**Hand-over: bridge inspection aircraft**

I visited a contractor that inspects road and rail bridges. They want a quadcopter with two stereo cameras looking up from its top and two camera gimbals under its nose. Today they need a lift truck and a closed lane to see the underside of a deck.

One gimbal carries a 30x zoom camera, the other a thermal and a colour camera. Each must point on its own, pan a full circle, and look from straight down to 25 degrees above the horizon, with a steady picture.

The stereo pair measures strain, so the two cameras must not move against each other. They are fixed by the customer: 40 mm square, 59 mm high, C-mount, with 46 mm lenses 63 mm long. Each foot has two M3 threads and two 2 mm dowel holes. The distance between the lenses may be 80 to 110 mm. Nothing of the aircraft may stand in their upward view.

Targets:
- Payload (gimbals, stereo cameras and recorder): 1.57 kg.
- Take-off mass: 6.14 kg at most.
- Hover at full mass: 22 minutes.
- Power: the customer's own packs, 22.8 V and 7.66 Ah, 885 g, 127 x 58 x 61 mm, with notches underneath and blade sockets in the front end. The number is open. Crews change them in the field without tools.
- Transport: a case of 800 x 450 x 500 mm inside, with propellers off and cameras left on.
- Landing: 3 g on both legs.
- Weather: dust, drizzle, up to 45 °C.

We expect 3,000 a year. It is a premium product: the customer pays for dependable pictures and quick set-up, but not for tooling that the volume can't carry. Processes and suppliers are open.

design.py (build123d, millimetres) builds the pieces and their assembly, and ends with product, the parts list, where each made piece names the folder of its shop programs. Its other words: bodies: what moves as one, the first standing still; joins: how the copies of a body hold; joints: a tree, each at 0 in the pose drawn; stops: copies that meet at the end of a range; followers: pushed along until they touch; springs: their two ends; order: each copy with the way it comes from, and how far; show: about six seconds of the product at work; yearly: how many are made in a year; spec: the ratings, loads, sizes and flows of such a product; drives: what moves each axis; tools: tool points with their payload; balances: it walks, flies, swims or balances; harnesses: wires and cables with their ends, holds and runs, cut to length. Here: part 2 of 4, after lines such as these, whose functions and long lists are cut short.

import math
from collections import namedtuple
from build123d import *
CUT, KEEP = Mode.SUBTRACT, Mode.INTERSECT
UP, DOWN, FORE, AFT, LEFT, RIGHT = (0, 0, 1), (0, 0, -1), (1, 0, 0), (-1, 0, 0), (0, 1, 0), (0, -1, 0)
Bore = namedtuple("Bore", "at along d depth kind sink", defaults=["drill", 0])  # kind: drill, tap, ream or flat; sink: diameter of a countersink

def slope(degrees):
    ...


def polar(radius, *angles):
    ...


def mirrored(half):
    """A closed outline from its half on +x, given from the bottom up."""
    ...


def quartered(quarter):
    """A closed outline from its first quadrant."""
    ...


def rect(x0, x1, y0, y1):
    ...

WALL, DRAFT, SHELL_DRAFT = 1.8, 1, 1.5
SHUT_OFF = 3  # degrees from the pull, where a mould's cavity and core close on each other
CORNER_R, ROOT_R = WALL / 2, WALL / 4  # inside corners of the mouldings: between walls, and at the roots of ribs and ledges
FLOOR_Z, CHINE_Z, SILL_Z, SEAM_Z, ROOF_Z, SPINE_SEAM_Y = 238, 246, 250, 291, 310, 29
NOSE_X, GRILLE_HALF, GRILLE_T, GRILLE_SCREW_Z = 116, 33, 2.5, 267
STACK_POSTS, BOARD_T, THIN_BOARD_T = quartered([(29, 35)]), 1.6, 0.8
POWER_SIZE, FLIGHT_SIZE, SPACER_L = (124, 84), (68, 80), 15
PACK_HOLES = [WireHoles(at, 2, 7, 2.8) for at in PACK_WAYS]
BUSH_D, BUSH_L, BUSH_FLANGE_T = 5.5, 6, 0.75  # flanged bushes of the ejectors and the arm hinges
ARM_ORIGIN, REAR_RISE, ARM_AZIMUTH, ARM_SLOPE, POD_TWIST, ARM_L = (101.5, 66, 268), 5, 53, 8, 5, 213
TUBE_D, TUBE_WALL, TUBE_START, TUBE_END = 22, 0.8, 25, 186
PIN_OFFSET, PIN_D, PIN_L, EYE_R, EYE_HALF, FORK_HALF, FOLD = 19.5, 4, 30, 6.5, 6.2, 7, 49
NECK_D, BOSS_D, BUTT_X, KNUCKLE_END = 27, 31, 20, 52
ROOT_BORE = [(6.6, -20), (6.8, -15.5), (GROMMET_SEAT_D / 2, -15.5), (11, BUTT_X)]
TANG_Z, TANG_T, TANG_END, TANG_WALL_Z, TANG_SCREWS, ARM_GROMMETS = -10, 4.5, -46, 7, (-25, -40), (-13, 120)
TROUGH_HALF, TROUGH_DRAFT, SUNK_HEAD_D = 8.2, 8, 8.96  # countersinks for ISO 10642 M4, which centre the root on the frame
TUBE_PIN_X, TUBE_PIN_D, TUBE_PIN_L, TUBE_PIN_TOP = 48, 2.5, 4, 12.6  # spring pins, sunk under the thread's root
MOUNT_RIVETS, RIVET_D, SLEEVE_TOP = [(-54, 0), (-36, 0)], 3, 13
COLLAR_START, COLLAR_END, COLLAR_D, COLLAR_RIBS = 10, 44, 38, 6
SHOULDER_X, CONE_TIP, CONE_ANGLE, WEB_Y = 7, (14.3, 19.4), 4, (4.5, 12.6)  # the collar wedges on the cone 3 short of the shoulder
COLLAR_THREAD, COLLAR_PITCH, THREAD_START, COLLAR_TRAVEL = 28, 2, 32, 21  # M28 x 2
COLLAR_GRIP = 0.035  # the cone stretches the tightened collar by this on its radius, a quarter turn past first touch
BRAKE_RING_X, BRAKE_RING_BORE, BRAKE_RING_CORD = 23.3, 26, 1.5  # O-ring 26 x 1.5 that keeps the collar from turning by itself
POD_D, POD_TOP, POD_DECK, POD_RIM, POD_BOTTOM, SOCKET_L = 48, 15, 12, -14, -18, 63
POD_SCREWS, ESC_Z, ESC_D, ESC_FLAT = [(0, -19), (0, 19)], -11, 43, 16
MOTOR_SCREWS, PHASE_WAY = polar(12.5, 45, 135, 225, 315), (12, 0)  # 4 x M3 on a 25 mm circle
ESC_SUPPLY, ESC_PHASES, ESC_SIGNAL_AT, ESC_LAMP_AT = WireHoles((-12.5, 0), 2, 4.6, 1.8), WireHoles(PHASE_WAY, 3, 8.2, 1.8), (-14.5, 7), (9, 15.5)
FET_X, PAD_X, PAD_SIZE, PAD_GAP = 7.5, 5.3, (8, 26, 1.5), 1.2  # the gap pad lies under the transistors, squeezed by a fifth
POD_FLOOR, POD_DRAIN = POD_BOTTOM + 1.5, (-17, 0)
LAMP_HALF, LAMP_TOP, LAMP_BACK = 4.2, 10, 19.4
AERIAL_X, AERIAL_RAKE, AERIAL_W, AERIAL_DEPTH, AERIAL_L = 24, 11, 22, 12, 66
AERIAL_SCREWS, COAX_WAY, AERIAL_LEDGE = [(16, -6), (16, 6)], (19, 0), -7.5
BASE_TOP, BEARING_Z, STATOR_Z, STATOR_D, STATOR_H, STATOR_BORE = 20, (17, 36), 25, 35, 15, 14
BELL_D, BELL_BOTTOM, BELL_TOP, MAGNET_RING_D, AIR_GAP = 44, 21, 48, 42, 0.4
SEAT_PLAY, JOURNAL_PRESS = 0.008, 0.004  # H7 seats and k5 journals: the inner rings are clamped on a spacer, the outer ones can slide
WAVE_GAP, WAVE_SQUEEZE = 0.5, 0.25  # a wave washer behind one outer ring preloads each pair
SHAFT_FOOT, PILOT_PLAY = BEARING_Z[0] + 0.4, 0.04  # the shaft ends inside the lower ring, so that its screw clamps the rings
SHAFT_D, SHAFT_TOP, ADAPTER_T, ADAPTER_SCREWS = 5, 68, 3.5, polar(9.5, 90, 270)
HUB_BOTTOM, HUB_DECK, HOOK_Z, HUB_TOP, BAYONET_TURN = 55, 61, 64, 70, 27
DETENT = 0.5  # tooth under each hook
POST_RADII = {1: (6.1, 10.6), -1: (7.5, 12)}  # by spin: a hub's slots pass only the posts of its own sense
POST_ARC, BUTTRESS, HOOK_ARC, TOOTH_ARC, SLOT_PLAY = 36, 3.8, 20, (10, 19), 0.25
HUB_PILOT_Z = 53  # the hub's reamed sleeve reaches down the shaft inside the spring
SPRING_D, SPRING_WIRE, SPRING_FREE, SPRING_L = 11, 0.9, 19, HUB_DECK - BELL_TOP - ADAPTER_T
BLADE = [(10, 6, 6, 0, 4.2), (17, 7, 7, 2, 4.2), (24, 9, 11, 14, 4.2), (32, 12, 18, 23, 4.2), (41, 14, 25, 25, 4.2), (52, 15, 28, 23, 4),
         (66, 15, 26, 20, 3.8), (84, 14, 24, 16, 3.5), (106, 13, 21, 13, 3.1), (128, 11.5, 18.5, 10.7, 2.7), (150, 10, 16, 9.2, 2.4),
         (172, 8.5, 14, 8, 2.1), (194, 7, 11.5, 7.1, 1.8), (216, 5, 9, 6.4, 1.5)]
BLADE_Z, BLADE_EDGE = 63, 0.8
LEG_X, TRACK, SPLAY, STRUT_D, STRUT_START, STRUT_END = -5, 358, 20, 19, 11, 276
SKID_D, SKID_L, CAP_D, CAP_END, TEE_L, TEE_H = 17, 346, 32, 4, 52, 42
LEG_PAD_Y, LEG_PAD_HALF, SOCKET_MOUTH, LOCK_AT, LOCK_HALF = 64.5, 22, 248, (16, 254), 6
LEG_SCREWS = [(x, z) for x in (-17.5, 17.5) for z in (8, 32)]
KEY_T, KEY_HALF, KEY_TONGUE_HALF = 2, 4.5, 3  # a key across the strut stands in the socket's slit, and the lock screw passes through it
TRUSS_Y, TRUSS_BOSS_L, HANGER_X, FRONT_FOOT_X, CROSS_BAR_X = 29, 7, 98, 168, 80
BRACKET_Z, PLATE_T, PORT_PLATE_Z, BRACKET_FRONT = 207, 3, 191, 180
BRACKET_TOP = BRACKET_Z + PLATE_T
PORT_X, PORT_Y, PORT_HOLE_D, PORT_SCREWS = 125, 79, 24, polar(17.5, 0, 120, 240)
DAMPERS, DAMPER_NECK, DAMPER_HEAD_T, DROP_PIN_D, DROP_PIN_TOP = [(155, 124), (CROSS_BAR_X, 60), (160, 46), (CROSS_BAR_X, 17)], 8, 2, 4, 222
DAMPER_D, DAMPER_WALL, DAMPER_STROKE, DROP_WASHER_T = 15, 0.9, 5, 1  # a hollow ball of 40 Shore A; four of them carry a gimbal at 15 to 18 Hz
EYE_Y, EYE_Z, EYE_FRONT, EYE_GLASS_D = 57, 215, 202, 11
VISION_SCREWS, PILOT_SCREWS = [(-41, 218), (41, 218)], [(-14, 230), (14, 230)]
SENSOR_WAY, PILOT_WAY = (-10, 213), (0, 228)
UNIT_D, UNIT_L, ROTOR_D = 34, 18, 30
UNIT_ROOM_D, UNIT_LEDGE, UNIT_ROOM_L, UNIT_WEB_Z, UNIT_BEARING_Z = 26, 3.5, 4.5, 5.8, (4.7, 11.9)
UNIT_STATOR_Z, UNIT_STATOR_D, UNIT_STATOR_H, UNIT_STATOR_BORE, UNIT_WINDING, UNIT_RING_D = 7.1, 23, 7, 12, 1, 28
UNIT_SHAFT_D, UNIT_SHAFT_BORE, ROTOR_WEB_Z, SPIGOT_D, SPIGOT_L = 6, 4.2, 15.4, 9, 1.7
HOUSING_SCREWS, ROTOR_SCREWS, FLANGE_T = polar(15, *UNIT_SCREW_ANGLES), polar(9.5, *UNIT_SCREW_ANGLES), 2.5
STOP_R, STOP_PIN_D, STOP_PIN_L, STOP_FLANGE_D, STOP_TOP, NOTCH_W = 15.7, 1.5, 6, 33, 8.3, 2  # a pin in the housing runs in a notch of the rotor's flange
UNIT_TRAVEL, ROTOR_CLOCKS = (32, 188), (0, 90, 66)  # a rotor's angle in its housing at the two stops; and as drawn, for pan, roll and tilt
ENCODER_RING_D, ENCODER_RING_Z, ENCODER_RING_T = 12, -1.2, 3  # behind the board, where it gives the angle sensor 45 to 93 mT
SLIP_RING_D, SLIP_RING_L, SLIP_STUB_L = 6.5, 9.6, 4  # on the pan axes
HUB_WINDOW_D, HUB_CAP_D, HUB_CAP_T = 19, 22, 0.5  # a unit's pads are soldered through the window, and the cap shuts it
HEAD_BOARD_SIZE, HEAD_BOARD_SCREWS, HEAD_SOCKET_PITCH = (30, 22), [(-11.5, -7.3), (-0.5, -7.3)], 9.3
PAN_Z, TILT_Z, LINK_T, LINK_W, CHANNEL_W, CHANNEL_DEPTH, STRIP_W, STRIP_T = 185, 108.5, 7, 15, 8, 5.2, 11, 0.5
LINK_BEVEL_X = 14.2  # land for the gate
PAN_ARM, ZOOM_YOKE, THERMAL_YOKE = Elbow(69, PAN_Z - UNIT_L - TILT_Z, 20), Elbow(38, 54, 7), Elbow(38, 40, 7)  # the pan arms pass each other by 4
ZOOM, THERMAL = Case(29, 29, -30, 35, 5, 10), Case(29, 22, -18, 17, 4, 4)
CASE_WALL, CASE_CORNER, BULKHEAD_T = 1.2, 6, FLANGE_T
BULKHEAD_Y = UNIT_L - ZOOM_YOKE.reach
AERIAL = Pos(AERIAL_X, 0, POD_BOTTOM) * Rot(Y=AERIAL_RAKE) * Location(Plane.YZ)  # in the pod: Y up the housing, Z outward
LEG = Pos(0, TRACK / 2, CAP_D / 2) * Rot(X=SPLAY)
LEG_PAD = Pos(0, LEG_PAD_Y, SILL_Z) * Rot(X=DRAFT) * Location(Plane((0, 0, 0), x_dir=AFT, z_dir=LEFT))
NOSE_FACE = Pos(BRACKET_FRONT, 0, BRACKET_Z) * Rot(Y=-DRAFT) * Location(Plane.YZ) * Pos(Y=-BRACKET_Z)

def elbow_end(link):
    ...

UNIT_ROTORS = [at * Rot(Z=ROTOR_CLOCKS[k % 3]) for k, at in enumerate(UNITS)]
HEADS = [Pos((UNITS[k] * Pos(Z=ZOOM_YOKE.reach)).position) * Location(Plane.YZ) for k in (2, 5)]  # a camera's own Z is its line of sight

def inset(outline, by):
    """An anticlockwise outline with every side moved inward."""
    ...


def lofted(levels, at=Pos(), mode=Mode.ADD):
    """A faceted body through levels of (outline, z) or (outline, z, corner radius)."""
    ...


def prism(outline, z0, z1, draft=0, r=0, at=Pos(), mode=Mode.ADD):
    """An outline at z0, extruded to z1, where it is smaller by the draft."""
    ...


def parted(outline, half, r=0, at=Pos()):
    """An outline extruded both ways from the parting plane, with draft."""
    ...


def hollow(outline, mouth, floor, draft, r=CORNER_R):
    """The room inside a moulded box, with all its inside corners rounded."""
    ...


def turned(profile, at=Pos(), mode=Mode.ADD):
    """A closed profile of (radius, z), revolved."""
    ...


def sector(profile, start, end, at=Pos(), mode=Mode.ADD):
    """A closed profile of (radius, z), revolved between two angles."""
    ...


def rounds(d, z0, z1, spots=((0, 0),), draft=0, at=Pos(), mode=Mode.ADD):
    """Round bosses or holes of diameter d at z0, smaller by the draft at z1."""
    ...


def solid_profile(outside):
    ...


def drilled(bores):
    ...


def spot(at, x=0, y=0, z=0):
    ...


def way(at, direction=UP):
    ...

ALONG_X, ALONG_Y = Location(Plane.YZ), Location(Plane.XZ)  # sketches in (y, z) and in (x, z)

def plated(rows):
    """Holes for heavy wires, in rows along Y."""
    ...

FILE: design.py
def stack_board(size, wire_holes=()):
    with BuildPart() as board:
        prism(quartered([(size[0] / 2, size[1] / 2)]), 0, BOARD_T, r=3)
        rounds(3.2, 0, BOARD_T, STACK_POSTS, mode=CUT)
        plated(wire_holes)
    return board.part


def make_power_board(wire_holes=PACK_HOLES):
    return stack_board(POWER_SIZE, wire_holes)


def make_flight_board():
    return stack_board(FLIGHT_SIZE)


# ---------------------------------------------------------------- Arms

def on_cone(x):
    return CONE_TIP[0] + (CONE_TIP[1] - x) * slope(CONE_ANGLE), x


def root_bores(hand):
    return [Bore((0, hand * PIN_OFFSET, PIN_L / 2), DOWN, PIN_D - 0.02, PIN_L + 1, "ream"), *[Bore((x, 0, TANG_Z + TANG_T), DOWN, 4.3, TANG_T + 1, sink=SUNK_HEAD_D) for x in TANG_SCREWS]]


def arm_root(hand, bores):
    flip, spread = Rot(X=90 - 90 * hand), TROUGH_HALF + (TANG_WALL_Z - TANG_Z - TANG_T) * slope(TROUGH_DRAFT)
    with BuildPart() as root:
        turned(solid_profile([(NECK_D / 2 - 1.5, TANG_END), (NECK_D / 2, TANG_END + 2), (NECK_D / 2, -16.4), (BOSS_D / 2, -16), (BOSS_D / 2, -11.5), (NECK_D / 2, -10.5),
                              (NECK_D / 2, -6.2), (16, -6), (17, -5), (17, SHOULDER_X - 1), (16, SHOULDER_X),
                              on_cone(SHOULDER_X), CONE_TIP, (13.7, BUTT_X)]), ALONG_X)
        parted(rect(-11.3, EYE_R, 6, PIN_OFFSET + EYE_R), PIN_L / 2, r=2.5, at=flip)
        # Cable bore, and the fork for the knuckle
        turned(solid_profile(ROOT_BORE), ALONG_X, CUT)
        prism(rect(0, 30, -FORK_HALF, FORK_HALF), -EYE_R, BUTT_X, -0.6 * DRAFT, at=flip * ALONG_X, mode=CUT)
        # Inside the shell the neck is an open trough that is screwed to the frame
        lofted([(rect(-50, -19.6, -TROUGH_HALF, TROUGH_HALF), TANG_Z + TANG_T), (rect(-50, -18.6, -spread, spread), TANG_WALL_Z)], mode=CUT)
        prism([(-50, 0), (TANG_END + 3, 0), (-30, TANG_WALL_Z), (-17, TANG_WALL_Z), (-16.5, 20), (-50, 20)], -20, 20, at=ALONG_Y, mode=CUT)
        prism(rect(-50, -17, -20, 20), TANG_Z, -20, -2 * DRAFT, mode=CUT)
        drilled(bores)
    return root.part


def make_arm_root_a():
    return arm_root(1, root_bores(1))


def make_arm_root_b():
    return arm_root(-1, root_bores(-1))


KNUCKLE_BORES = [Bore((0, PIN_OFFSET, EYE_HALF), DOWN, BUSH_D - 0.03, 2 * EYE_HALF + 1, "ream"),
                 *[Bore((TUBE_PIN_X, 0, side * COLLAR_THREAD / 2), (0, 0, -side), TUBE_PIN_D, 4) for side in (-1, 1)]]


def make_knuckle(bores=KNUCKLE_BORES):
    folded = Pos(0, PIN_OFFSET) * Rot(Z=-FOLD)
    heel = [spot(folded, -EYE_R, y)[:2] for y in (6.4, 3.4)]  # lies on the fork's floor when the arm is folded
    eye = [(x, PIN_OFFSET + y) for x, y in polar(EYE_R - 0.6, 150, 175, 200, 225)]
    with BuildPart() as knuckle:
        turned(solid_profile([(13.4, BUTT_X), (COLLAR_THREAD / 2, BUTT_X + 0.6), (COLLAR_THREAD / 2, KNUCKLE_END - 1), (13, KNUCKLE_END)]), ALONG_X)
        prism([(0, -15), (BUTT_X + 0.16, -15), (BUTT_X, 0), (BUTT_X + 0.16, 15), (0, 15)], -15, 15, at=ALONG_Y, mode=CUT)
        parted([*((BUTT_X + 2, y) for y in (WEB_Y[0], WEB_Y[1] - 0.6)), (7.5, WEB_Y[1]), (6, PIN_OFFSET + 5), *heel, *eye, (3, WEB_Y[0])], EYE_HALF)
        turned(solid_profile([(WEB_Y[0] - 0.2, BUTT_X), (WEB_Y[0] + 0.3, TUBE_START), (TUBE_D / 2 + 0.03, TUBE_START), (TUBE_D / 2 + 0.3, KNUCKLE_END - 0.5), (TUBE_D / 2 + 0.8, KNUCKLE_END)]), ALONG_X, CUT)
        turned(solid_profile([(2.5, -EYE_HALF), (2.1, 0), (2.5, EYE_HALF)]), Pos(Y=PIN_OFFSET), CUT)
        turned([(BRAKE_RING_BORE / 2 + r, BRAKE_RING_X + x) for r, x in ((0.05, -0.95), (1.5, -1.1), (1.5, 1.1), (0.05, 0.95))], ALONG_X, CUT)
        drilled(bores)
    return knuckle.part


def make_lock_collar():
    with BuildPart() as collar:
        turned([(15.4, COLLAR_START), (17.5, COLLAR_START), (16.8, COLLAR_END - 1), (15.8, COLLAR_END), (COLLAR_THREAD / 2, COLLAR_END),
                (COLLAR_THREAD / 2, THREAD_START), (14.14, THREAD_START), *[(r - COLLAR_GRIP, x) for r, x in (CONE_TIP, on_cone(COLLAR_START + 0.5))]])
        for k in range(COLLAR_RIBS):
            for turn in (-13, 0, 13):
                prism(rect(15.8, COLLAR_D / 2, -1.3, 1.3), COLLAR_START, COLLAR_END - 2, 0.7 * DRAFT, at=Rot(Z=k * 360 / COLLAR_RIBS + turn))
    return collar.part


POD_ROOM = solid_profile([(POD_D / 2 - WALL - 0.2, POD_RIM), (POD_D / 2 - WALL - 0.6, POD_DECK - 1), (POD_D / 2 - WALL - 1.6, POD_DECK)])


MOUNT_BORES = [Bore((x, y, SLEEVE_TOP), DOWN, RIVET_D + 0.1, 3) for x, y in MOUNT_RIVETS]


def lamp_slot(mode):
    top = rect(19, 26, -LAMP_HALF - 0.05, LAMP_HALF + 0.05)
    parting = inset(top, -LAMP_TOP * slope(SHUT_OFF))
    lofted([(top, LAMP_TOP + 0.1), (parting, 0), (inset(parting, POD_RIM * slope(0.6 * DRAFT)), POD_RIM)], mode=mode)


def make_motor_mount(bores=MOUNT_BORES):
    sleeve = lambda keel: mirrored([(6, -keel), (12.4, -6.5), (13, 0), (12.4, 7), (7, SLEEVE_TOP)])
    seat = TUBE_END - ARM_L
    with BuildPart() as mount:
        turned(solid_profile([(POD_D / 2 - 0.25, POD_RIM), (POD_D / 2, 0), (POD_D / 2 - 0.25, POD_TOP - 1.8), (POD_D / 2 - 0.9, POD_TOP - 0.6), (POD_D / 2 - 2.2, POD_TOP)]))
        lofted([(sleeve(12.9), -SOCKET_L, 4), (sleeve(13.8), -40, 4), (sleeve(13.8), -15, 4)], ALONG_X)
        for y in (-3.5, 3.5):
            lofted([(rect(-57, -24.3, y - 0.9, y + 0.9), -12.6), (rect(-52, -24.4, y - 0.7, y + 0.7), POD_RIM), (rect(-50, -24.6, y - 0.6, y + 0.6), POD_RIM - 1.5)])
        turned(POD_ROOM, mode=CUT)
        turned(solid_profile([(TUBE_D / 2 + 0.7, -SOCKET_L), (TUBE_D / 2 + 0.35, 0.5 - SOCKET_L), (TUBE_D / 2 + 0.03, seat), (9.2, seat), (9, -15)]), ALONG_X, CUT)
        lamp_slot(CUT)
        # Bosses for the controller and the cover
        for x, y in POD_SCREWS:
            prism(rect(-2.4, 2.4, abs(y) - 2.4, POD_D / 2 - 0.6), POD_DECK + 0.5, ESC_Z + BOARD_T, 0.6 * DRAFT, r=1.2, at=Rot(Z=180 * (y < 0)))
        rounds(1.8, ESC_Z + BOARD_T, ESC_Z + BOARD_T + 8, POD_SCREWS, mode=CUT)
        rounds(3.3, POD_DECK, POD_TOP, MOTOR_SCREWS, mode=CUT)
        rounds(9, POD_DECK, POD_TOP, [PHASE_WAY], mode=CUT)
        rounds(9, POD_TOP, POD_TOP - 1.2, draft=DRAFT, mode=CUT)
        drilled(bores)
    return mount.part


def make_pod_cover():
    land = quartered([(PAD_SIZE[0] / 2, PAD_SIZE[1] / 2 + 0.5)])
    with BuildPart() as cover:
        turned([(0, POD_BOTTOM), (21.5, POD_BOTTOM), (POD_D / 2 - 0.4, POD_RIM - 1.2), (POD_D / 2 - 0.4, POD_RIM), (21.9, POD_RIM), (20.6, POD_FLOOR), (0, POD_FLOOR)])
        # A raised land takes the controller's heat, and a hole at the lowest place drains the pod
        prism(land, ESC_Z - PAD_GAP, POD_FLOOR, -4 * DRAFT, r=1.5, at=Pos(X=PAD_X))
        prism(inset(land, 1.2), POD_BOTTOM, ESC_Z - PAD_GAP - 1.5, 4 * DRAFT, r=1, at=Pos(X=PAD_X), mode=CUT)
        rounds(5.6, POD_FLOOR, ESC_Z, POD_SCREWS, 3 * DRAFT)
        rounds(2.9, POD_BOTTOM, ESC_Z, POD_SCREWS, 1.5 * DRAFT, mode=CUT)
        rounds(2.6, POD_BOTTOM, POD_FLOOR, AERIAL_SCREWS + [COAX_WAY, POD_DRAIN], 2 * DRAFT, mode=CUT)
    return cover.part


def make_lamp_lens():  # its own Z points out of the pod
    with BuildPart() as lens:
        prism(rect(-6, 6, POD_RIM, LAMP_TOP), LAMP_BACK, LAMP_BACK + 1.3, DRAFT)
        prism(rect(-LAMP_HALF, LAMP_HALF, POD_RIM + 0.03, LAMP_TOP - 0.03), LAMP_BACK + 1.3, POD_D / 2 + 1.5, DRAFT, r=1)
        prism(rect(-2.7, 2.7, POD_RIM + 1.5, LAMP_TOP - 1.5), LAMP_BACK, POD_D / 2, DRAFT, r=0.6, mode=CUT)
    return lens.part


def make_lamp_board():
    with BuildPart() as board:
        prism(quartered([(5, 8)]), 0, THIN_BOARD_T, r=1)
    return board.part


def make_speed_controller(wire_holes=(ESC_SUPPLY, ESC_PHASES)):
    with BuildPart() as board:
        rounds(ESC_D, 0, BOARD_T)
        prism(rect(ESC_FLAT, 30, -20, 20), 0, BOARD_T, mode=CUT)
        rounds(2.4, 0, BOARD_T, POD_SCREWS, mode=CUT)
        plated(wire_holes)
    return board.part


AERIAL_BORES = [Bore(spot(AERIAL.inverse(), x, y, POD_BOTTOM), way(AERIAL.inverse(), DOWN), d, 6.5) for (x, y), d in zip(AERIAL_SCREWS + [COAX_WAY], (1.8, 1.8, 2.6))]


def aerial_channel(length):
    """The open-ended recess in which the lid lies."""
    half = AERIAL_W / 2 - WALL
    return hollow(rect(-half, half, -length, -5.8), -AERIAL_DEPTH, AERIAL_LEDGE, SHUT_OFF, ROOT_R)


def make_aerial_housing(bores=AERIAL_BORES):
    pod, half = AERIAL.inverse(), AERIAL_W / 2
    channel = aerial_channel(AERIAL_L + 2)
    room = hollow(rect(3.3 - half, half - 3.3, WALL - AERIAL_L, -6.6), AERIAL_LEDGE, -WALL, DRAFT)
    with BuildPart() as housing:
        plan = rect(-half, half, -AERIAL_L, 6)
        lofted([(plan, -AERIAL_DEPTH, 2.5), (inset(plan, 0.3), -1.2, 2.2), (inset(plan, 1.3), 0, 1.2)])
        prism(rect(0, 40, -15, 15), POD_BOTTOM, 0, at=pod, mode=CUT)
        add([channel, room], mode=CUT)
        drilled(bores)
    return housing.part


AERIAL_LID, AERIAL_LID_T = rect(-8.5, 8.5, 0.4 - AERIAL_L, -6.5), 0.8


def make_aerial_lid():
    with BuildPart() as lid:
        prism(AERIAL_LID, 0, AERIAL_LID_T, r=1)
    return lid.part


def make_aerial_board():
    with BuildPart() as board:
        prism(quartered([(6.5, 24)]), 0, THIN_BOARD_T, r=1)
    return board.part


# ---------------------------------------------------------------- Motors and propellers

BASE_OUTSIDE = [(20, POD_TOP), (20.5, POD_TOP + 0.5), (20.5, BASE_TOP - 2), (16, BASE_TOP), (8, BASE_TOP), (8, STATOR_Z),
                (STATOR_BORE / 2 - 0.02, STATOR_Z), (STATOR_BORE / 2 - 0.02, 40.6), (STATOR_BORE / 2 - 0.4, 41)]
BASE_SEAT = (11 + SEAT_PLAY) / 2
BASE_INSIDE = [(5.8, POD_TOP), (BASE_SEAT, POD_TOP + 0.3), (BASE_SEAT, BEARING_Z[0] + 5), (5, BEARING_Z[0] + 5),
               (5, BEARING_Z[1] - WAVE_GAP), (BASE_SEAT, BEARING_Z[1] - WAVE_GAP), (BASE_SEAT, 40.7), (5.8, 41)]  # seats of two 685 bearings
BASE_BORES = [*[Bore((x, y, POD_TOP), UP, 3, 6, "tap") for x, y in MOTOR_SCREWS], Bore((*PHASE_WAY, POD_TOP), UP, 7.5, 6)]


def make_motor_base():
    with BuildPart() as base:
        turned(BASE_OUTSIDE + BASE_INSIDE[::-1])
        drilled(BASE_BORES)
    return base.part


BELL_WEB = BELL_TOP - 4
BELL_OUTSIDE = [(BELL_D / 2 - 0.3, BELL_BOTTOM), (BELL_D / 2, BELL_BOTTOM + 0.3), (BELL_D / 2, BELL_WEB), (BELL_D / 2 - 1.5, BELL_TOP - 1.5), (18, BELL_TOP)]
BELL_INSIDE = [(MAGNET_RING_D / 2 + 0.3, BELL_BOTTOM), (MAGNET_RING_D / 2 + 0.03, BELL_BOTTOM + 0.3), (MAGNET_RING_D / 2 + 0.03, STATOR_Z + STATOR_H),
               (20, STATOR_Z + STATOR_H), (20, BELL_WEB), (SHAFT_D / 2 - 0.015, BELL_WEB), (SHAFT_D / 2 - 0.015, BELL_TOP)]
BELL_GROOVES, GROOVE_W, GROOVE_DEPTH = (23, 25, 27, 41.5), 0.8, 0.2
BELL_BORES = [*[Bore((x, y, BELL_TOP), DOWN, 3, 5.5, "tap") for x, y in ADAPTER_SCREWS],
              *[Bore((x, y, BELL_TOP), DOWN, 5, 5) for x, y in polar(15.2, *range(15, 360, 30))]]


def make_motor_bell():
    with BuildPart() as bell:
        turned(BELL_OUTSIDE + BELL_INSIDE[::-1])
        for z in BELL_GROOVES:
            turned(rect(BELL_D / 2 - GROOVE_DEPTH, BELL_D, z, z + GROOVE_W), mode=CUT)
        drilled(BELL_BORES)
    return bell.part


SHAFT_HEAD_D, SHAFT_HEAD_T = 7.5, 1.5
SHAFT_OUTSIDE = [(SHAFT_D / 2 - 0.3, SHAFT_FOOT), *(((SHAFT_D + JOURNAL_PRESS) / 2, z) for z in (SHAFT_FOOT + 0.3, BELL_TOP)),
                 (SHAFT_HEAD_D / 2, BELL_TOP), (SHAFT_HEAD_D / 2, BELL_TOP + SHAFT_HEAD_T),
                 *(((SHAFT_D - PILOT_PLAY) / 2, z) for z in (BELL_TOP + SHAFT_HEAD_T, SHAFT_TOP - 0.6)), (SHAFT_D / 2 - 0.6, SHAFT_TOP)]
SHAFT_BORE = Bore((0, 0, SHAFT_FOOT), UP, 3, 6.5, "tap")

def make_motor_shaft():
    with BuildPart() as shaft:
        turned(solid_profile(SHAFT_OUTSIDE))
        drilled([SHAFT_BORE])
    return shaft.part


def handed(outline, hand):
    return [(x, hand * y) for x, y in outline][::hand]


def ring_sector(inner, outer, start, end, z):
    """A piece of a flat ring, between two angles."""
    angles = sorted((start, (start + end) / 2, end))
    far, near = ([(x, y, z) for x, y in polar(r, *angles)] for r in (outer, inner))
    return Face(Wire([Edge.make_three_point_arc(*far), Edge.make_line(far[2], near[2]), Edge.make_three_point_arc(*near[::-1]), Edge.make_line(near[0], far[0])]))


def hook_window(hand):
    """Where the mould's core comes up through the adapter under a hook."""
    inner, outer = POST_RADII[hand]
    return handed([(inner + 0.1, 0), (outer, 0), *polar(outer, HOOK_ARC + 1), *polar(inner + 0.1, HOOK_ARC + 1)], hand)


def propeller_adapter(hand):
    """Two buttressed posts drive the hub; their hooks point the way the rotor turns and carry its thrust."""
    top, (inner, outer) = BELL_TOP + ADAPTER_T, POST_RADII[hand]
    behind = handed([(top, -9), (HOOK_Z + 3, -9), (HOOK_Z + 3, 0.15), (HUB_DECK - 1.5, 0), (top, -BUTTRESS)], hand)
    with BuildPart() as adapter:
        rounds(28, BELL_TOP, top, draft=DRAFT)
        for turn in (Rot(), Rot(Z=180)):
            sector([(inner, top), (outer, top), (outer - 0.2, HOOK_Z + 3), (inner + 0.2, HOOK_Z + 3)], -hand * (POST_ARC + 40), 0, turn)
            prism([(y, z) for z, y in behind], 3, 13, at=turn * Rot(Z=-hand * POST_ARC) * ALONG_X, mode=CUT)
            prism(hook_window(hand), HOOK_Z, BELL_TOP, -SHUT_OFF, at=turn, mode=CUT)
            sector(rect(inner + 0.25, outer - 0.25, HOOK_Z, HOOK_Z + 3), -5 * hand, HOOK_ARC * hand, turn)
            loft([ring_sector(inner + 0.4, outer - 0.4, hand * (TOOTH_ARC[0] + less), hand * (TOOTH_ARC[1] - less), z).moved(turn) for less, z in ((0, HOOK_Z), (1, HOOK_Z - DETENT))])
        rounds(SHAFT_HEAD_D + 0.3, top, BELL_TOP, draft=DRAFT, mode=CUT)
        rounds(3.3, top, BELL_TOP, ADAPTER_SCREWS, DRAFT, mode=CUT)
    return adapter.part


def make_adapter_ccw():
    return propeller_adapter(1)


def make_adapter_cw():
    return propeller_adapter(-1)


def blade_section(radius, ahead, behind, angle, thickness, hand):
    """A cambered aerofoil with a narrow land on each edge."""
    shape = [(0, 0), (0.08, 0.55), (0.3, 1), (0.55, 0.85), (0.8, 0.45), (1, 0)]
    skins = []
    for side, share in ((1, 0.85), (-1, 0.15)):
        chord = [(ahead - along * (ahead + behind), full) for along, full in shape]
        skins.append([Vector(radius, hand * y, BLADE_Z + y * slope(angle) + side * (BLADE_EDGE / 2 + share * full * (thickness - BLADE_EDGE))) for y, full in chord])
    upper, lower = skins
    curves = [Edge.make_spline(skin, parameters=[along for along, full in shape]) for skin in skins]
    return Face(Wire([curves[0], Edge.make_line(upper[-1], lower[-1]), curves[1], Edge.make_line(lower[0], upper[0])]))


HUB_BORES = [Bore((0, 0, HUB_PILOT_Z), UP, SHAFT_D, HUB_TOP - HUB_PILOT_Z + 1, "ream", SHAFT_D + 0.8)]  # also takes off the sprue


def propeller(hand, bores=HUB_BORES):
    sections, (inner, outer) = [blade_section(*row, hand) for row in BLADE], POST_RADII[hand]
    with BuildPart() as prop:
        turned(solid_profile([(14, HUB_BOTTOM), (16, BLADE_Z), (15.8, HUB_TOP - 0.6), (15.2, HUB_TOP)]), Rot(Z=90))
        for turn in (Rot(), Rot(Z=180)):
            loft([section.moved(turn) for section in sections])
        turned([(5.2, HOOK_Z, ROOT_R), (12.8, HOOK_Z, ROOT_R), (13.6, HUB_TOP), (4.8, HUB_TOP)], Rot(Z=90), CUT)
        turned(solid_profile([(12.4, HUB_BOTTOM), (12.3, HUB_DECK, CORNER_R)]), Rot(Z=90), CUT)
        rounds(8.8, HUB_DECK, HUB_PILOT_Z, draft=DRAFT)
        rounds(SHAFT_D - 0.4, HUB_PILOT_Z, HUB_TOP - 2, draft=0.6 * DRAFT, mode=CUT)
        # Bayonet slots, a detent under each hook, and two spokes
        for turn in (Rot(), Rot(Z=180)):
            sector(rect(inner - SLOT_PLAY, outer + SLOT_PLAY, HUB_DECK - CORNER_R, HOOK_Z), -hand * (POST_ARC + BAYONET_TURN + 3), 0, turn, CUT)
            sector(rect(inner, outer, HOOK_Z - DETENT - 0.1, HOOK_Z), hand * (TOOTH_ARC[0] - 0.5), hand * (TOOTH_ARC[1] + 1), turn, CUT)
            prism(rect(-1, 1, 4.5, 14), HOOK_Z, HUB_TOP - 0.5, DRAFT, at=turn)
        drilled(bores)
    return prop.part


def make_propeller_ccw():
    return propeller(1)


def make_propeller_cw():
    return propeller(-1)


def tube(outer, inner, z0, z1):
    with BuildPart() as ring:
        turned(rect(inner / 2, outer / 2, z0, z1))
    return ring.part


def make_propeller_spring():
    return tube(SPRING_D, SPRING_D - 2 * SPRING_WIRE, 0, SPRING_L)


# ---------------------------------------------------------------- Legs

STRUT_IN_SOCKET = LEG_PAD.inverse() * LEG
LOCK_IN_SOCKET = STRUT_IN_SOCKET * Pos(0, *LOCK_AT)
SOCKET_BORES = [Bore(spot(LOCK_IN_SOCKET, LOCK_HALF + 0.5), way(LOCK_IN_SOCKET, AFT), 4.3, LOCK_HALF), Bore(spot(LOCK_IN_SOCKET, -LOCK_HALF - 0.5), way(LOCK_IN_SOCKET, FORE), 4, LOCK_HALF + 1.2, "tap"),
                Bore(spot(STRUT_IN_SOCKET, z=SOCKET_MOUTH), way(STRUT_IN_SOCKET), STRUT_D + 0.05, STRUT_END - SOCKET_MOUTH, "ream"),
                *[Bore((x, y, 0), UP, 3.4, PLATE_T + 0.2) for x, y in LEG_SCREWS]]
STRUT_BORE = [(STRUT_D / 2 + 0.8, SOCKET_MOUTH), (STRUT_D / 2 - 0.3, SOCKET_MOUTH + 1.1), (STRUT_D / 2 - 1.1, STRUT_END + 8)]  # as cored


def make_leg_socket(bores=SOCKET_BORES):
    strut, half = STRUT_IN_SOCKET, STRUT_D / 2 + 2.7
    with BuildPart() as socket:
        rounds(2 * half, SOCKET_MOUTH, 305, at=strut)
        prism(mirrored([(half + 1, -40), (half - 0.1, 0)]), SOCKET_MOUTH + 10, 305, at=strut)
        prism([(-half - 0.5, SOCKET_MOUTH), (-half - 0.5, SOCKET_MOUTH + 10), (-41, SOCKET_MOUTH + 15), (-41, SOCKET_MOUTH)], -20, 20, at=strut * ALONG_X, mode=CUT)
        prism(rect(-30, 30, -20, 38), 0, 60, 3 * DRAFT, mode=KEEP)
        lofted([(rect(-LEG_PAD_HALF - 1, LEG_PAD_HALF + 1, 1, 39), 0, 4), (rect(-LEG_PAD_HALF - 0.5, LEG_PAD_HALF + 0.5, 2.2, 38.8), PLATE_T, 3.5)])
        # Clamp ears, strut bore, slit, and a pocket in the back
        prism(mirrored([(LOCK_HALF + 0.25, 6), (LOCK_HALF - 0.2, 21)]), SOCKET_MOUTH, LOCK_AT[1] + 9, at=strut)
        prism([(half + 0.1, LOCK_AT[1] + 9), (22, LOCK_AT[1] + 3), (22, LOCK_AT[1] + 9)], -8, 8, at=strut * ALONG_X, mode=CUT)
        turned(solid_profile(STRUT_BORE), strut, CUT)
        prism(rect(-KEY_T / 2 - 0.05, KEY_T / 2 + 0.05, SOCKET_MOUTH - 1, LOCK_AT[1] + 16), -5, -22, -1.5 * DRAFT, at=strut * ALONG_Y, mode=CUT)
        prism(rect(-9, 9, SOCKET_MOUTH + 15, 289), half, 40, -2 * DRAFT, r=2, at=strut * ALONG_Y, mode=CUT)
        drilled(bores)
    return socket.part


LOCK_HEAD_D, LOCK_HEAD_L, LOCK_SHANK_L, LOCK_GROOVES, LOCK_GROOVE_W = 9, 20, 12.5, (3, 9, 15), 2
LOCK_OUTSIDE = [(1.5, -LOCK_SHANK_L), (2, 0.5 - LOCK_SHANK_L), (2, 0), (LOCK_HEAD_D / 2 - 0.5, 0), (LOCK_HEAD_D / 2, 0.5), (LOCK_HEAD_D / 2, LOCK_HEAD_L)]
LOCK_HEXAGON, LOCK_HEXAGON_L = 3, 2.8  # socket for a 3 mm key
LOCK_BORE = Bore((0, 0, LOCK_HEAD_L), DOWN, LOCK_HEXAGON + 0.1, LOCK_HEXAGON_L + 1.2)


def make_leg_lock_screw():
    with BuildPart() as screw:
        turned(solid_profile(LOCK_OUTSIDE))
        for z in LOCK_GROOVES:
            turned(rect(LOCK_HEAD_D / 2 - 1.5, LOCK_HEAD_D, z, z + LOCK_GROOVE_W), mode=CUT)
        drilled([LOCK_BORE])
        prism(polar(LOCK_HEXAGON / math.sqrt(3), *range(0, 360, 60)), LOCK_HEAD_L, LOCK_HEAD_L - LOCK_HEXAGON_L, mode=CUT)
    return screw.part


def make_leg_key():
    back, shoulder = 0.2 - STRUT_D / 2, 1.06 - STRUT_D / 2
    edge = [(back, -KEY_TONGUE_HALF), (shoulder, -KEY_TONGUE_HALF), (shoulder, -KEY_HALF), (LOCK_AT[0], -KEY_HALF)]
    with BuildPart() as key:
        prism(edge + handed(edge, -1), 0, KEY_T)
        rounds(2 * KEY_HALF, 0, KEY_T, at=Pos(X=LOCK_AT[0]) * Rot(Z=180))
        rounds(4.5, 0, KEY_T, [(LOCK_AT[0], 0)], mode=CUT)
    return key.part


def make_strut():
    with BuildPart() as strut:
        turned(rect(STRUT_D / 2 - 1, STRUT_D / 2, STRUT_START, STRUT_END))
        for side, half in ((1, KEY_HALF), (-1, KEY_TONGUE_HALF)):
            prism(handed(rect(-KEY_T / 2 - 0.05, KEY_T / 2 + 0.05, 0, STRUT_D), side), LOCK_AT[1] - half - 0.05, LOCK_AT[1] + half + 0.05, mode=CUT)
    return strut.part


def make_t_joint():
    with BuildPart() as tee:
        turned(solid_profile([(10.3, -TEE_L / 2), (11, 1 - TEE_L / 2), (11, -14), (12, -12), (12, 12), (11, 14), (11, TEE_L / 2 - 1), (10.3, TEE_L / 2)]), ALONG_X * Rot(Z=-90))
        turned(solid_profile([(11.6, 0), (11.6, TEE_H - 0.7), (11, TEE_H)]))
        for end in (-1, 1):
            rounds(SKID_D + 0.55, end * TEE_L / 2, 0, draft=0.55, at=ALONG_X, mode=CUT)
        rounds(STRUT_D + 0.65, TEE_H, STRUT_START, draft=0.55, mode=CUT)
    return tee.part


def make_skid_cap():  # z = 0 is the end of the skid
    r = CAP_D / 2
    with BuildPart() as cap:
        turned([(0, 0), (SKID_D / 2 - 0.25, 0), (SKID_D / 2 - 0.25, -22), (SKID_D / 2 + 0.6, -23), (11, -23), (12, -17), (r - 1, -15), (r, -13), (r, -5), (r - 1, -4.5),
                (r - 1, -3.5), (r, -3), (r, 1), (r - 1, 3), (r - 3, CAP_END), (r - 4, CAP_END - 0.6), (0, CAP_END - 0.6)])
    return cap.part


# ---------------------------------------------------------------- Nose

TRUSS_BORES = [Bore((NOSE_X + TRUSS_BOSS_L, 0, GRILLE_SCREW_Z), AFT, 3.4, TRUSS_BOSS_L + 1), Bore((HANGER_X, 0, FLOOR_Z), DOWN, 3, 7.5, "tap"),
               *[Bore((x, 0, BRACKET_TOP), UP, 3, 6, "tap") for x in (CROSS_BAR_X, FRONT_FOOT_X)]]


def make_truss(bores=TRUSS_BORES):
    head, brow, chin, cheek = (119.5, 262), (155, 251), (160, 238), (131, 248)
    foot, hanger, tail = (FRONT_FOOT_X, 217), (HANGER_X, 229), (CROSS_BAR_X, 217)
    rods = [(head, brow, 4.2), (brow, chin, 4), (head, cheek, 3.6), (cheek, chin, 3.4), (chin, (FRONT_FOOT_X, 220), 4.2), (cheek, (156, 219), 3.2), (hanger, foot, 5.6), (hanger, tail, 5)]
    with BuildPart() as truss:
        turned(solid_profile([(3, NOSE_X + 0.05), (4, NOSE_X + 0.6), (4, NOSE_X + TRUSS_BOSS_L - 0.6), (3, NOSE_X + TRUSS_BOSS_L)]), Pos(Z=GRILLE_SCREW_Z) * ALONG_X)
        rounds(7, FLOOR_Z, 224, [(HANGER_X, 0)])
        rounds(7, BRACKET_TOP, 223, [(CROSS_BAR_X, 0), (FRONT_FOOT_X, 0)])
        with Locations(*[Pos(x, 0, z) * Rot(X=90) for x, z in (head, brow, chin, cheek)]):
            Sphere(2.7)
        for (x0, z0), (x1, z1), d in rods:
            rounds(d, 0, math.hypot(x1 - x0, z1 - z0), at=Location(Plane((x0, 0, z0), x_dir=LEFT, z_dir=(x1 - x0, 0, z1 - z0))))
        drilled(bores)
    return truss.part


UPRIGHT_T = 3.2
BRACKET_BORES = [Bore(spot(NOSE_FACE, y, z), way(NOSE_FACE, DOWN), d, 4)
                 for (y, z), d in [*[(p, 2.4) for p in VISION_SCREWS + PILOT_SCREWS], (SENSOR_WAY, 5), (PILOT_WAY, 7)]]


def upright_back(y, z):
    """Seat of a screw head behind the bracket's upright."""
    return NOSE_FACE * Pos(y, z, 2 * (z - BRACKET_Z) * slope(DRAFT) - UPRIGHT_T - 0.04)


def make_nose_bracket(bores=BRACKET_BORES):
    wing = [(BRACKET_FRONT - 1, 68), (161, 133), (145.5, 128), (163, 68), (152, 52), (152, 40), (162, 22)]
    with BuildPart() as bracket:
        prism(rect(BRACKET_FRONT - UPRIGHT_T, BRACKET_FRONT, -66, 66), BRACKET_Z, 237, DRAFT)
        prism(mirrored([(70, BRACKET_Z), (70, EYE_Z), (61, EYE_Z + 8.5), (26, EYE_Z + 8), (21, 238)]), 170, 190, at=ALONG_X, mode=KEEP)
        prism([(x, -y) for x, y in reversed(wing)] + wing, BRACKET_Z, BRACKET_TOP, r=6)
        for side in (-1, 1):
            prism(handed([(175.5, 56), (178.5, 56), (160, 114), (157, 114)], side), BRACKET_TOP - 0.5, BRACKET_TOP + 4, 3 * DRAFT)
        rounds(DAMPER_NECK + 0.2, BRACKET_TOP, BRACKET_Z, [(x, side * y) for x, y in DAMPERS[::2] for side in (-1, 1)], 2 * DRAFT, mode=CUT)
        rounds(3.6, BRACKET_TOP, BRACKET_Z, [(FRONT_FOOT_X, -TRUSS_Y), (FRONT_FOOT_X, TRUSS_Y)], 2 * DRAFT, mode=CUT)
        drilled(bores)
    return bracket.part


def make_cross_bar():
    with BuildPart() as bar:
        prism(quartered([(7, 68)]), 0, PLATE_T, r=5)
        rounds(DAMPER_NECK, 0, PLATE_T, [(0, side * y) for x, y in DAMPERS[1::2] for side in (-1, 1)], mode=CUT)
        rounds(3.4, 0, PLATE_T, [(0, -TRUSS_Y), (0, TRUSS_Y)], mode=CUT)
    return bar.part


PORT_BORES = [Bore((x, y, PLATE_T), DOWN, 2, 4, "tap") for x, y in PORT_SCREWS]


def make_port_plate(bores=PORT_BORES):  # turned over for the right port
    eyes = [Vector(x - PORT_X, y - PORT_Y) for x, y in DAMPERS]
    with BuildPart() as plate:
        with BuildSketch():
            Circle(21)
            for eye in eyes:
                Rectangle(eye.length, 8, rotation=math.degrees(math.atan2(eye.Y, eye.X)), align=(Align.MIN, Align.CENTER))
            with Locations(*eyes):
                Circle(7)
                Circle(DAMPER_NECK / 2, mode=CUT)
            Circle(PORT_HOLE_D / 2, mode=CUT)
        extrude(amount=PLATE_T)
        drilled(bores)
    return plate.part


DAMPER_H = BRACKET_TOP - PORT_PLATE_Z


def make_damper():
    neck, low, high = DAMPER_NECK / 2, PLATE_T, DAMPER_H - PLATE_T
    grip, bore = DROP_PIN_D / 2 - 0.15, neck - DAMPER_WALL
    with BuildPart() as damper:
        with BuildSketch(Plane.XZ):
            with BuildLine():
                Polyline((5, low), (neck, low), (neck, 0), (neck + 1.7, 0), (neck + 0.5, -DAMPER_HEAD_T), (grip, -DAMPER_HEAD_T), (grip, low - 1), (bore, low))
                ThreePointArc((bore, low), (DAMPER_D / 2 - DAMPER_WALL, DAMPER_H / 2), (bore, high))
                Polyline((bore, high), (bore, DAMPER_H + DAMPER_HEAD_T), (neck + 0.5, DAMPER_H + DAMPER_HEAD_T), (neck + 1.7, DAMPER_H), (neck, DAMPER_H), (neck, high), (5, high))
                ThreePointArc((5, high), (DAMPER_D / 2, DAMPER_H / 2), (5, low))
            make_face()
        revolve(axis=Axis.Z)
    return damper.part


DROP_PIN_L, CLIP_Z, CLIP_GROOVE_D, CLIP_GROOVE_W = DROP_PIN_TOP - PORT_PLATE_Z, DAMPER_H + DAMPER_HEAD_T + DROP_WASHER_T + DAMPER_STROKE, 3.2, 0.65  # DIN 6799 3.2, clear of the damper's stroke
DROP_PIN_OUTSIDE = [(5.5, -DAMPER_HEAD_T - 1.2), (5.5, -DAMPER_HEAD_T), (DROP_PIN_D / 2, -DAMPER_HEAD_T), (DROP_PIN_D / 2, DROP_PIN_L - 0.6), (DROP_PIN_D / 2 - 0.6, DROP_PIN_L)]


def make_drop_pin():
    with BuildPart() as pin:
        turned(solid_profile(DROP_PIN_OUTSIDE))
        turned(rect(CLIP_GROOVE_D / 2, 3, CLIP_Z, CLIP_Z + CLIP_GROOVE_W), mode=CUT)
    return pin.part


EYES, EYE_L = [(-EYE_Y, EYE_Z), (EYE_Y, EYE_Z)], EYE_FRONT - BRACKET_FRONT


def make_vision_housing():  # its own Z points forward from the bracket's upright
    bar = mirrored([(EYE_Y, BRACKET_Z + 0.5), (EYE_Y, EYE_Z + 7), (29, EYE_Z + 7), (24, EYE_Z + 2)])
    room = hollow(inset(bar, 1.4), 0, 13.5, DRAFT)
    with BuildPart() as housing:
        prism(bar, 0, 15, DRAFT, r=1.5)
        for y, z in EYES:
            turned(solid_profile([(8.8, 0), (8.4, EYE_L - 1), (7.4, EYE_L)]), Pos(y, z))
        add(room, mode=CUT)
        for y, z in EYES:
            turned(solid_profile([(7.2, 0), (6.8, EYE_L - 2.8), (4.5, EYE_L - 2.8), (4.5, EYE_L - 1.3), (EYE_GLASS_D / 2 + 0.1, EYE_L - 1.3), (EYE_GLASS_D / 2 + 0.1, EYE_L)]), Pos(y, z), CUT)
        for y, z in VISION_SCREWS:
            prism(rect(y - 2.3, y + 2.3, z - 2.3, z + 3.4), 14, 0, 0.6 * DRAFT, r=0.6)
        rounds(1.8, 0, 8, VISION_SCREWS, mode=CUT)
    return housing.part


# ---------------------------------------------------------------- Gimbals

UNIT_TUBE_END = UNIT_BEARING_Z[1] + 3
HOUSING_OUTSIDE = [(UNIT_D / 2 - 0.3, 0), (UNIT_D / 2, 0.3), (UNIT_D / 2, UNIT_WEB_Z - 0.2), (UNIT_D / 2 - 0.2, UNIT_WEB_Z), (6.6, UNIT_WEB_Z), (6.6, UNIT_STATOR_Z),
                   (UNIT_STATOR_BORE / 2 - 0.02, UNIT_STATOR_Z), (UNIT_STATOR_BORE / 2 - 0.02, UNIT_TUBE_END - 0.3), (UNIT_STATOR_BORE / 2 - 0.3, UNIT_TUBE_END)]
UNIT_SEAT = (10 + SEAT_PLAY) / 2
HOUSING_INSIDE = [(UNIT_ROOM_D / 2, 0), (UNIT_ROOM_D / 2, UNIT_LEDGE), (UNIT_ROOM_D / 2 - 0.8, UNIT_LEDGE), (UNIT_ROOM_D / 2 - 0.8, UNIT_ROOM_L), (5.3, UNIT_ROOM_L), (UNIT_SEAT, UNIT_ROOM_L + 0.3),
                  (UNIT_SEAT, UNIT_BEARING_Z[0] + 3), (4.5, UNIT_BEARING_Z[0] + 3), (4.5, UNIT_BEARING_Z[1] - WAVE_GAP), (UNIT_SEAT, UNIT_BEARING_Z[1] - WAVE_GAP),
                  (UNIT_SEAT, UNIT_TUBE_END - 0.3), (5.3, UNIT_TUBE_END)]  # seats of two MR106 bearings
UNIT_PHASE_WAY = (0, 9.5)
HOUSING_BORES = [*[Bore((x, y, 0), UP, 2, UNIT_WEB_Z + 1, "tap") for x, y in HOUSING_SCREWS], Bore((*UNIT_PHASE_WAY, UNIT_ROOM_L), UP, 5, 3),
                 Bore((-STOP_R, 0, UNIT_WEB_Z), DOWN, STOP_PIN_D, UNIT_WEB_Z - STOP_TOP + STOP_PIN_L)]


def make_axis_housing():
    with BuildPart() as housing:
        turned(HOUSING_OUTSIDE + HOUSING_INSIDE[::-1])
        drilled(HOUSING_BORES)
    return housing.part


ROTOR_RIM, SPIGOT_END = UNIT_WEB_Z + 0.5, UNIT_L + SPIGOT_L
ROTOR_OUTSIDE = [(STOP_FLANGE_D / 2 - 0.2, ROTOR_RIM), (STOP_FLANGE_D / 2, ROTOR_RIM + 0.2), (STOP_FLANGE_D / 2, STOP_TOP), (ROTOR_D / 2, STOP_TOP), (ROTOR_D / 2, UNIT_L - 0.4),
                 (ROTOR_D / 2 - 0.4, UNIT_L), (SPIGOT_D / 2 - 0.04, UNIT_L), (SPIGOT_D / 2 - 0.04, SPIGOT_END - 0.3), (SPIGOT_D / 2 - 0.34, SPIGOT_END)]
ROTOR_INSIDE = [(UNIT_RING_D / 2 + 0.3, ROTOR_RIM), (UNIT_RING_D / 2 + 0.03, ROTOR_RIM + 0.3), (UNIT_RING_D / 2 + 0.03, UNIT_STATOR_Z + UNIT_STATOR_H), (13.2, UNIT_STATOR_Z + UNIT_STATOR_H),
                (13.2, ROTOR_WEB_Z), (UNIT_SHAFT_D / 2 - 0.015, ROTOR_WEB_Z), (UNIT_SHAFT_D / 2 - 0.015, SPIGOT_END)]
ROTOR_BORES = [Bore((x, y, UNIT_L), DOWN, 2, 4.4, "tap") for x, y in ROTOR_SCREWS]
NOTCH_PLAY = math.degrees((NOTCH_W - STOP_PIN_D) / 2 / STOP_R)
NOTCH_ENDS, NOTCH_FLOOR = (180 - UNIT_TRAVEL[1] + NOTCH_PLAY, 180 - UNIT_TRAVEL[0] - NOTCH_PLAY), STOP_TOP + 0.2


def make_axis_rotor():
    with BuildPart() as rotor:
        turned(ROTOR_OUTSIDE + ROTOR_INSIDE[::-1])
        sector(rect(STOP_R - NOTCH_W / 2, STOP_R + NOTCH_W / 2, ROTOR_RIM, NOTCH_FLOOR), *NOTCH_ENDS, mode=CUT)
        for end in NOTCH_ENDS:
            rounds(NOTCH_W, ROTOR_RIM, NOTCH_FLOOR, [(STOP_R, 0)], at=Rot(Z=end), mode=CUT)
        drilled(ROTOR_BORES)
    return rotor.part


AXIS_SHAFT_OUTSIDE = [(UNIT_SHAFT_D / 2 - 0.02, ENCODER_RING_Z), (UNIT_SHAFT_D / 2 - 0.02, ENCODER_RING_Z + ENCODER_RING_T), (3.6, ENCODER_RING_Z + ENCODER_RING_T), (3.6, UNIT_BEARING_Z[0]),
                      *(((UNIT_SHAFT_D + JOURNAL_PRESS) / 2, z) for z in (UNIT_BEARING_Z[0], SPIGOT_END - 0.3)), (UNIT_SHAFT_D / 2 - 0.3, SPIGOT_END)]
AXIS_SHAFT_BORES = [Bore((0, 0, z), along, UNIT_SHAFT_BORE, 12, sink=UNIT_SHAFT_BORE + 0.8) for z, along in ((ENCODER_RING_Z, UP), (SPIGOT_END, DOWN))]  # chamfered for the wires


def make_axis_shaft():
    with BuildPart() as shaft:
        turned(solid_profile(AXIS_SHAFT_OUTSIDE))
        drilled(AXIS_SHAFT_BORES)
    return shaft.part


AXIS_BOARD_D, AXIS_BOARD_HOLE, AXIS_PADS_X = UNIT_ROOM_D - 0.3, 9, 8
AXIS_BOARD = Pos(Z=UNIT_LEDGE) * Rot(Y=180)  # in the unit, with its parts toward the back


def make_axis_board():
    return tube(AXIS_BOARD_D, AXIS_BOARD_HOLE, 0, THIN_BOARD_T)


INSULATOR, INSULATOR_T = quartered([(2.5, 4)]), 0.25
DRIVER_PAD_AT, DRIVER_PAD_SIZE = (-5.7, 6.6), (6, 5, 1.25)  # the gap pad lies between the board and the housing, behind the driver, squeezed by a fifth


def make_axis_insulator():  # between the board's solder joints and the housing
    with BuildPart() as film:
        prism(INSULATOR, 0, INSULATOR_T, r=1)
    return film.part


HOLDER_HALF, HOLDER_FOOT_H, HOLDER_INSIDE, MASK_T = 4.6, 2.55, [(11.7, 0), (11.6, 1.3), (11, 1.8), (9.4, 1.8), (9.1, 5.2)], 0.1


def make_slip_ring_holder():  # a bridge over the pan axis's magnet; its feet stand on the board, centred by the housing
    foot, deck = UNIT_ROOM_D / 2 - 0.05, HOLDER_INSIDE[-1][1]
    with BuildPart() as holder:
        turned([*HOLDER_INSIDE, (SLIP_RING_D / 2 + 0.09, deck), (SLIP_RING_D / 2 + 0.03, deck + 2), (10.6, deck + 2), (10.8, HOLDER_FOOT_H), (foot - 0.1, HOLDER_FOOT_H), (foot, 0)])
        prism(quartered([(HOLDER_HALF, UNIT_D / 2)]), 0, deck + 2, DRAFT, mode=KEEP)
    return holder.part


def make_hub_cap():  # self-adhesive
    return tube(HUB_CAP_D - 0.2, 0, 0, HUB_CAP_T)


def make_head_board():  # carries the gyro that the gimbal holds still
    with BuildPart() as board:
        prism(quartered([(HEAD_BOARD_SIZE[0] / 2, HEAD_BOARD_SIZE[1] / 2)]), 0, BOARD_T, r=1.5)
        rounds(2.2, 0, BOARD_T, HEAD_BOARD_SCREWS, mode=CUT)
    return board.part


def elbow_path(link, depth, start=0, end=0):
    """Corners (x, z) of an elbow link, at a depth under its hollow side."""
    mitre = depth * slope(22.5)
    return [(start, depth - LINK_T), (link.knee - link.reach - mitre, depth - LINK_T), (-link.reach - depth, mitre - LINK_T - link.knee), (-link.reach - depth, end - link.drop)]


def swept(inner, outer, inner_w, outer_w, mode=Mode.ADD):
    sections = [Face(Wire.make_polygon([(x0, -inner_w / 2, z0), (x0, inner_w / 2, z0), (x1, outer_w / 2, z1), (x1, -outer_w / 2, z1)])) for (x0, z0), (x1, z1) in zip(inner, outer)]
    loft(sections, ruled=True, mode=mode)


def elbow_bores(link):
    end = elbow_end(link)
    return [Bore((0, 0, 0), DOWN, SPIGOT_D, 2.2),
            *[Bore((x, y, -LINK_T), UP, 5, LINK_T - FLANGE_T, "flat") for x, y in ROTOR_SCREWS],
            *[Bore((x, y, -FLANGE_T), UP, 2.2, 3) for x, y in ROTOR_SCREWS],
            *[Bore(spot(end, x, y, -LINK_T), FORE, 5, LINK_T - FLANGE_T, "flat") for x, y in HOUSING_SCREWS],
            *[Bore(spot(end, x, y, -FLANGE_T), FORE, 2.2, 3) for x, y in HOUSING_SCREWS],
            *[Bore(spot(end, z=-LINK_T), FORE, d, depth, "flat") for d, depth in ((HUB_CAP_D, HUB_CAP_T), (HUB_WINDOW_D, CHANNEL_DEPTH))]]


def elbow_link(link, bores):
    """Joins one unit's rotor to the back of the next; the wires lie in a channel on its hollow side."""
    with BuildPart() as arm:
        rounds(UNIT_D - 2, 0, -LINK_T)
        prism([(LINK_BEVEL_X, 0), (LINK_BEVEL_X + 3, -3), (LINK_BEVEL_X + 3, 0)], -10, 10, at=ALONG_Y, mode=CUT)
        turned(solid_profile([(UNIT_D / 2 - 5, -LINK_T), (UNIT_D / 2, -FLANGE_T), (UNIT_D / 2, 0)]), elbow_end(link))
        swept(elbow_path(link, 0), elbow_path(link, LINK_T), LINK_W, LINK_W - 2.5)
        swept(elbow_path(link, 0, start=6), elbow_path(link, CHANNEL_DEPTH), CHANNEL_W, CHANNEL_W - 0.8, CUT)
        turned(solid_profile([(UNIT_ROOM_D / 2 - 1 - 1.1 * CHANNEL_DEPTH, -CHANNEL_DEPTH), (UNIT_ROOM_D / 2 - 1, 0)]), elbow_end(link), CUT)
        drilled(bores)
    return arm.part


def make_pan_arm():
    return elbow_link(PAN_ARM, elbow_bores(PAN_ARM))


def make_zoom_yoke():
    return elbow_link(ZOOM_YOKE, elbow_bores(ZOOM_YOKE))


def make_thermal_yoke():
    return elbow_link(THERMAL_YOKE, elbow_bores(THERMAL_YOKE))


STRIP_ENDS, STRIP_BEND_R = dict(start=7, end=UNIT_D / 2 + 0.5), 1


def wire_cover(link):
    with BuildPart() as strip:
        with BuildSketch(Plane.XZ) as side:
            paths = [elbow_path(link, depth, **STRIP_ENDS) for depth in (0, -STRIP_T)]
            Polygon(*paths[0], *paths[1][::-1], align=None)
            for path, radius in zip(paths, (STRIP_BEND_R + STRIP_T, STRIP_BEND_R)):
                fillet([side.vertices().sort_by_distance(corner)[0] for corner in path[1:3]], radius)
        extrude(amount=STRIP_W / 2, both=True)
    return strip.part


def make_pan_arm_cover():
    return wire_cover(PAN_ARM)


def make_zoom_yoke_cover():
    return wire_cover(ZOOM_YOKE)


def make_thermal_yoke_cover():
    return wire_cover(THERMAL_YOKE)


def case_outline(case):
    return quartered([(case.half_w, case.half_h - CASE_CORNER), (case.half_w - CASE_CORNER, case.half_h)])


def case_screws(case):
    return quartered([(case.half_w - 5.2, case.half_h - 5.2)])


def case_section(case):
    """Outline and rooms of a camera's extruded case: cooling grooves on top, two lines on each upper bevel, solid corners, and a bulkhead for the tilt rotor."""
    w, h, outline = case.half_w - CASE_WALL, case.half_h - CASE_WALL, case_outline(case)
    grooves = [(3 * k + y, case.half_h - z) for k in range(6, -7, -1) for y, z in ((0.9, 0), (0.6, 0.8), (-0.6, 0.8), (-0.9, 0))] if case == ZOOM else []
    top, inner = h - 0.8 * bool(grooves), BULKHEAD_Y + BULKHEAD_T
    room = [(inner, -h), (w - 6.5, -h), (w - 6.5, 5 - h), (w - 5, 6.5 - h), (w, 6.5 - h), (w, h - 6.5), (w - 5, h - 6.5), (w - 6.5, h - 5), (w - 6.5, top), (inner, top)]
    lines = [(case.half_w - along - deep, case.half_h - CASE_CORNER + along - deep) for middle in (2, 4)
             for along, deep in ((middle - 0.35, 0), (middle - 0.2, 0.3), (middle + 0.2, 0.3), (middle + 0.35, 0))] if grooves else []
    return outline[:3] + lines + outline[3:4] + grooves + outline[4:5] + mirrored(lines)[len(lines):] + outline[5:], [room, rect(-w, BULKHEAD_Y, 6.5 - h, h - 6.5)]


TILT_IN_HEAD = HEADS[0].inverse() * UNIT_ROTORS[2] * Pos(Z=UNIT_L)  # the tilt rotor's face in a camera


def case_bores(case):
    side = -case.half_w - BULKHEAD_Y
    return [Bore(spot(TILT_IN_HEAD, z=side), way(TILT_IN_HEAD), ROTOR_D + 1, -side, "flat"), Bore(spot(TILT_IN_HEAD), way(TILT_IN_HEAD), SPIGOT_D, 3),
            *[Bore(spot(TILT_IN_HEAD, x, y), way(TILT_IN_HEAD), 2.2, 3) for x, y in ROTOR_SCREWS],
            *[Bore(spot(TILT_IN_HEAD, x, y, side + 2 * case.half_w), way(TILT_IN_HEAD, DOWN), 5, 2) for x, y in ROTOR_SCREWS],  # for the driver
            *[Bore((x, y, z), along, 2, 5, "tap") for x, y in case_screws(case) for z, along in ((case.back, UP), (case.front, DOWN))]]


def camera_case(case):
    outline, rooms = case_section(case)
    with BuildPart() as body:
        prism(outline, case.back, case.front)
        for room in rooms:
            prism(room, case.back, case.front, mode=CUT)
        drilled(case_bores(case))
    return body.part


def make_zoom_case():
    return camera_case(ZOOM)


def make_thermal_case():
    return camera_case(THERMAL)


CASE_FILM_D, CASE_FILM_T = 30, 0.25


def make_case_film():  # self-adhesive; shuts the driver holes of a camera's case
    return tube(CASE_FILM_D, 0, 0, CASE_FILM_T)


LID_SEAT, GLASS_SINK = 2, 2.5
LID_WELL_D = 4.5  # at the seat: counterbore for an M2 cap screw, DIN 974


def camera_lid(case, depth, barrels=(), hood=False, module_screws=()):
    """Front or back of a camera; z = 0 lies on the case."""
    outline = case_outline(case)
    rooms = [hollow(quartered([(case.half_w - 1.8, case.half_h - 11.5), (case.half_w - 11.5, case.half_h - 1.8)]), 0, depth - WALL, 40)]
    if hood:
        rooms += [Pos(X=5) * hollow(mirrored([(12, 8), (12, 14), (8, 17)]), 0, case.lid + 4, 3 * DRAFT)]
    with BuildPart() as lid:
        lofted([(outline, 0), (inset(outline, 0.05), 1.6), (inset(outline, depth - 2), depth)])
        if hood:
            prism(mirrored([(14, 6), (14, 15), (9, 19)]), case.lid - 1, case.lid + 6, 5 * DRAFT, at=Pos(X=5))
        for b in barrels:
            r, front = b.d / 2, b.front - case.front
            turned(solid_profile([(r, 1), (r - 0.3, front - 1.2), (r - 1.3, front)]), Pos(X=b.y))
        for room in rooms:
            add(room, mode=CUT)
        for b in barrels:
            r, front, glass = b.d / 2, b.front - case.front, b.glass / 2
            seat = front - GLASS_SINK
            turned(solid_profile([(r - 2, 0), (r - 2.3, seat - 1.2, b.corner), (glass - 1, seat - 1.2), (glass - 1, seat), (glass + 0.1, seat), (glass + 0.2, front - 1.2),
                                  ((glass + r) / 2 - 1.2, front - 1.2), ((glass + r) / 2, front)]), Pos(X=b.y), CUT)
        rounds(LID_WELL_D, LID_SEAT, depth + 1, case_screws(case), -DRAFT, mode=CUT)
        rounds(2.3, 0, depth, [*case_screws(case), *module_screws], mode=CUT)
    return lid.part
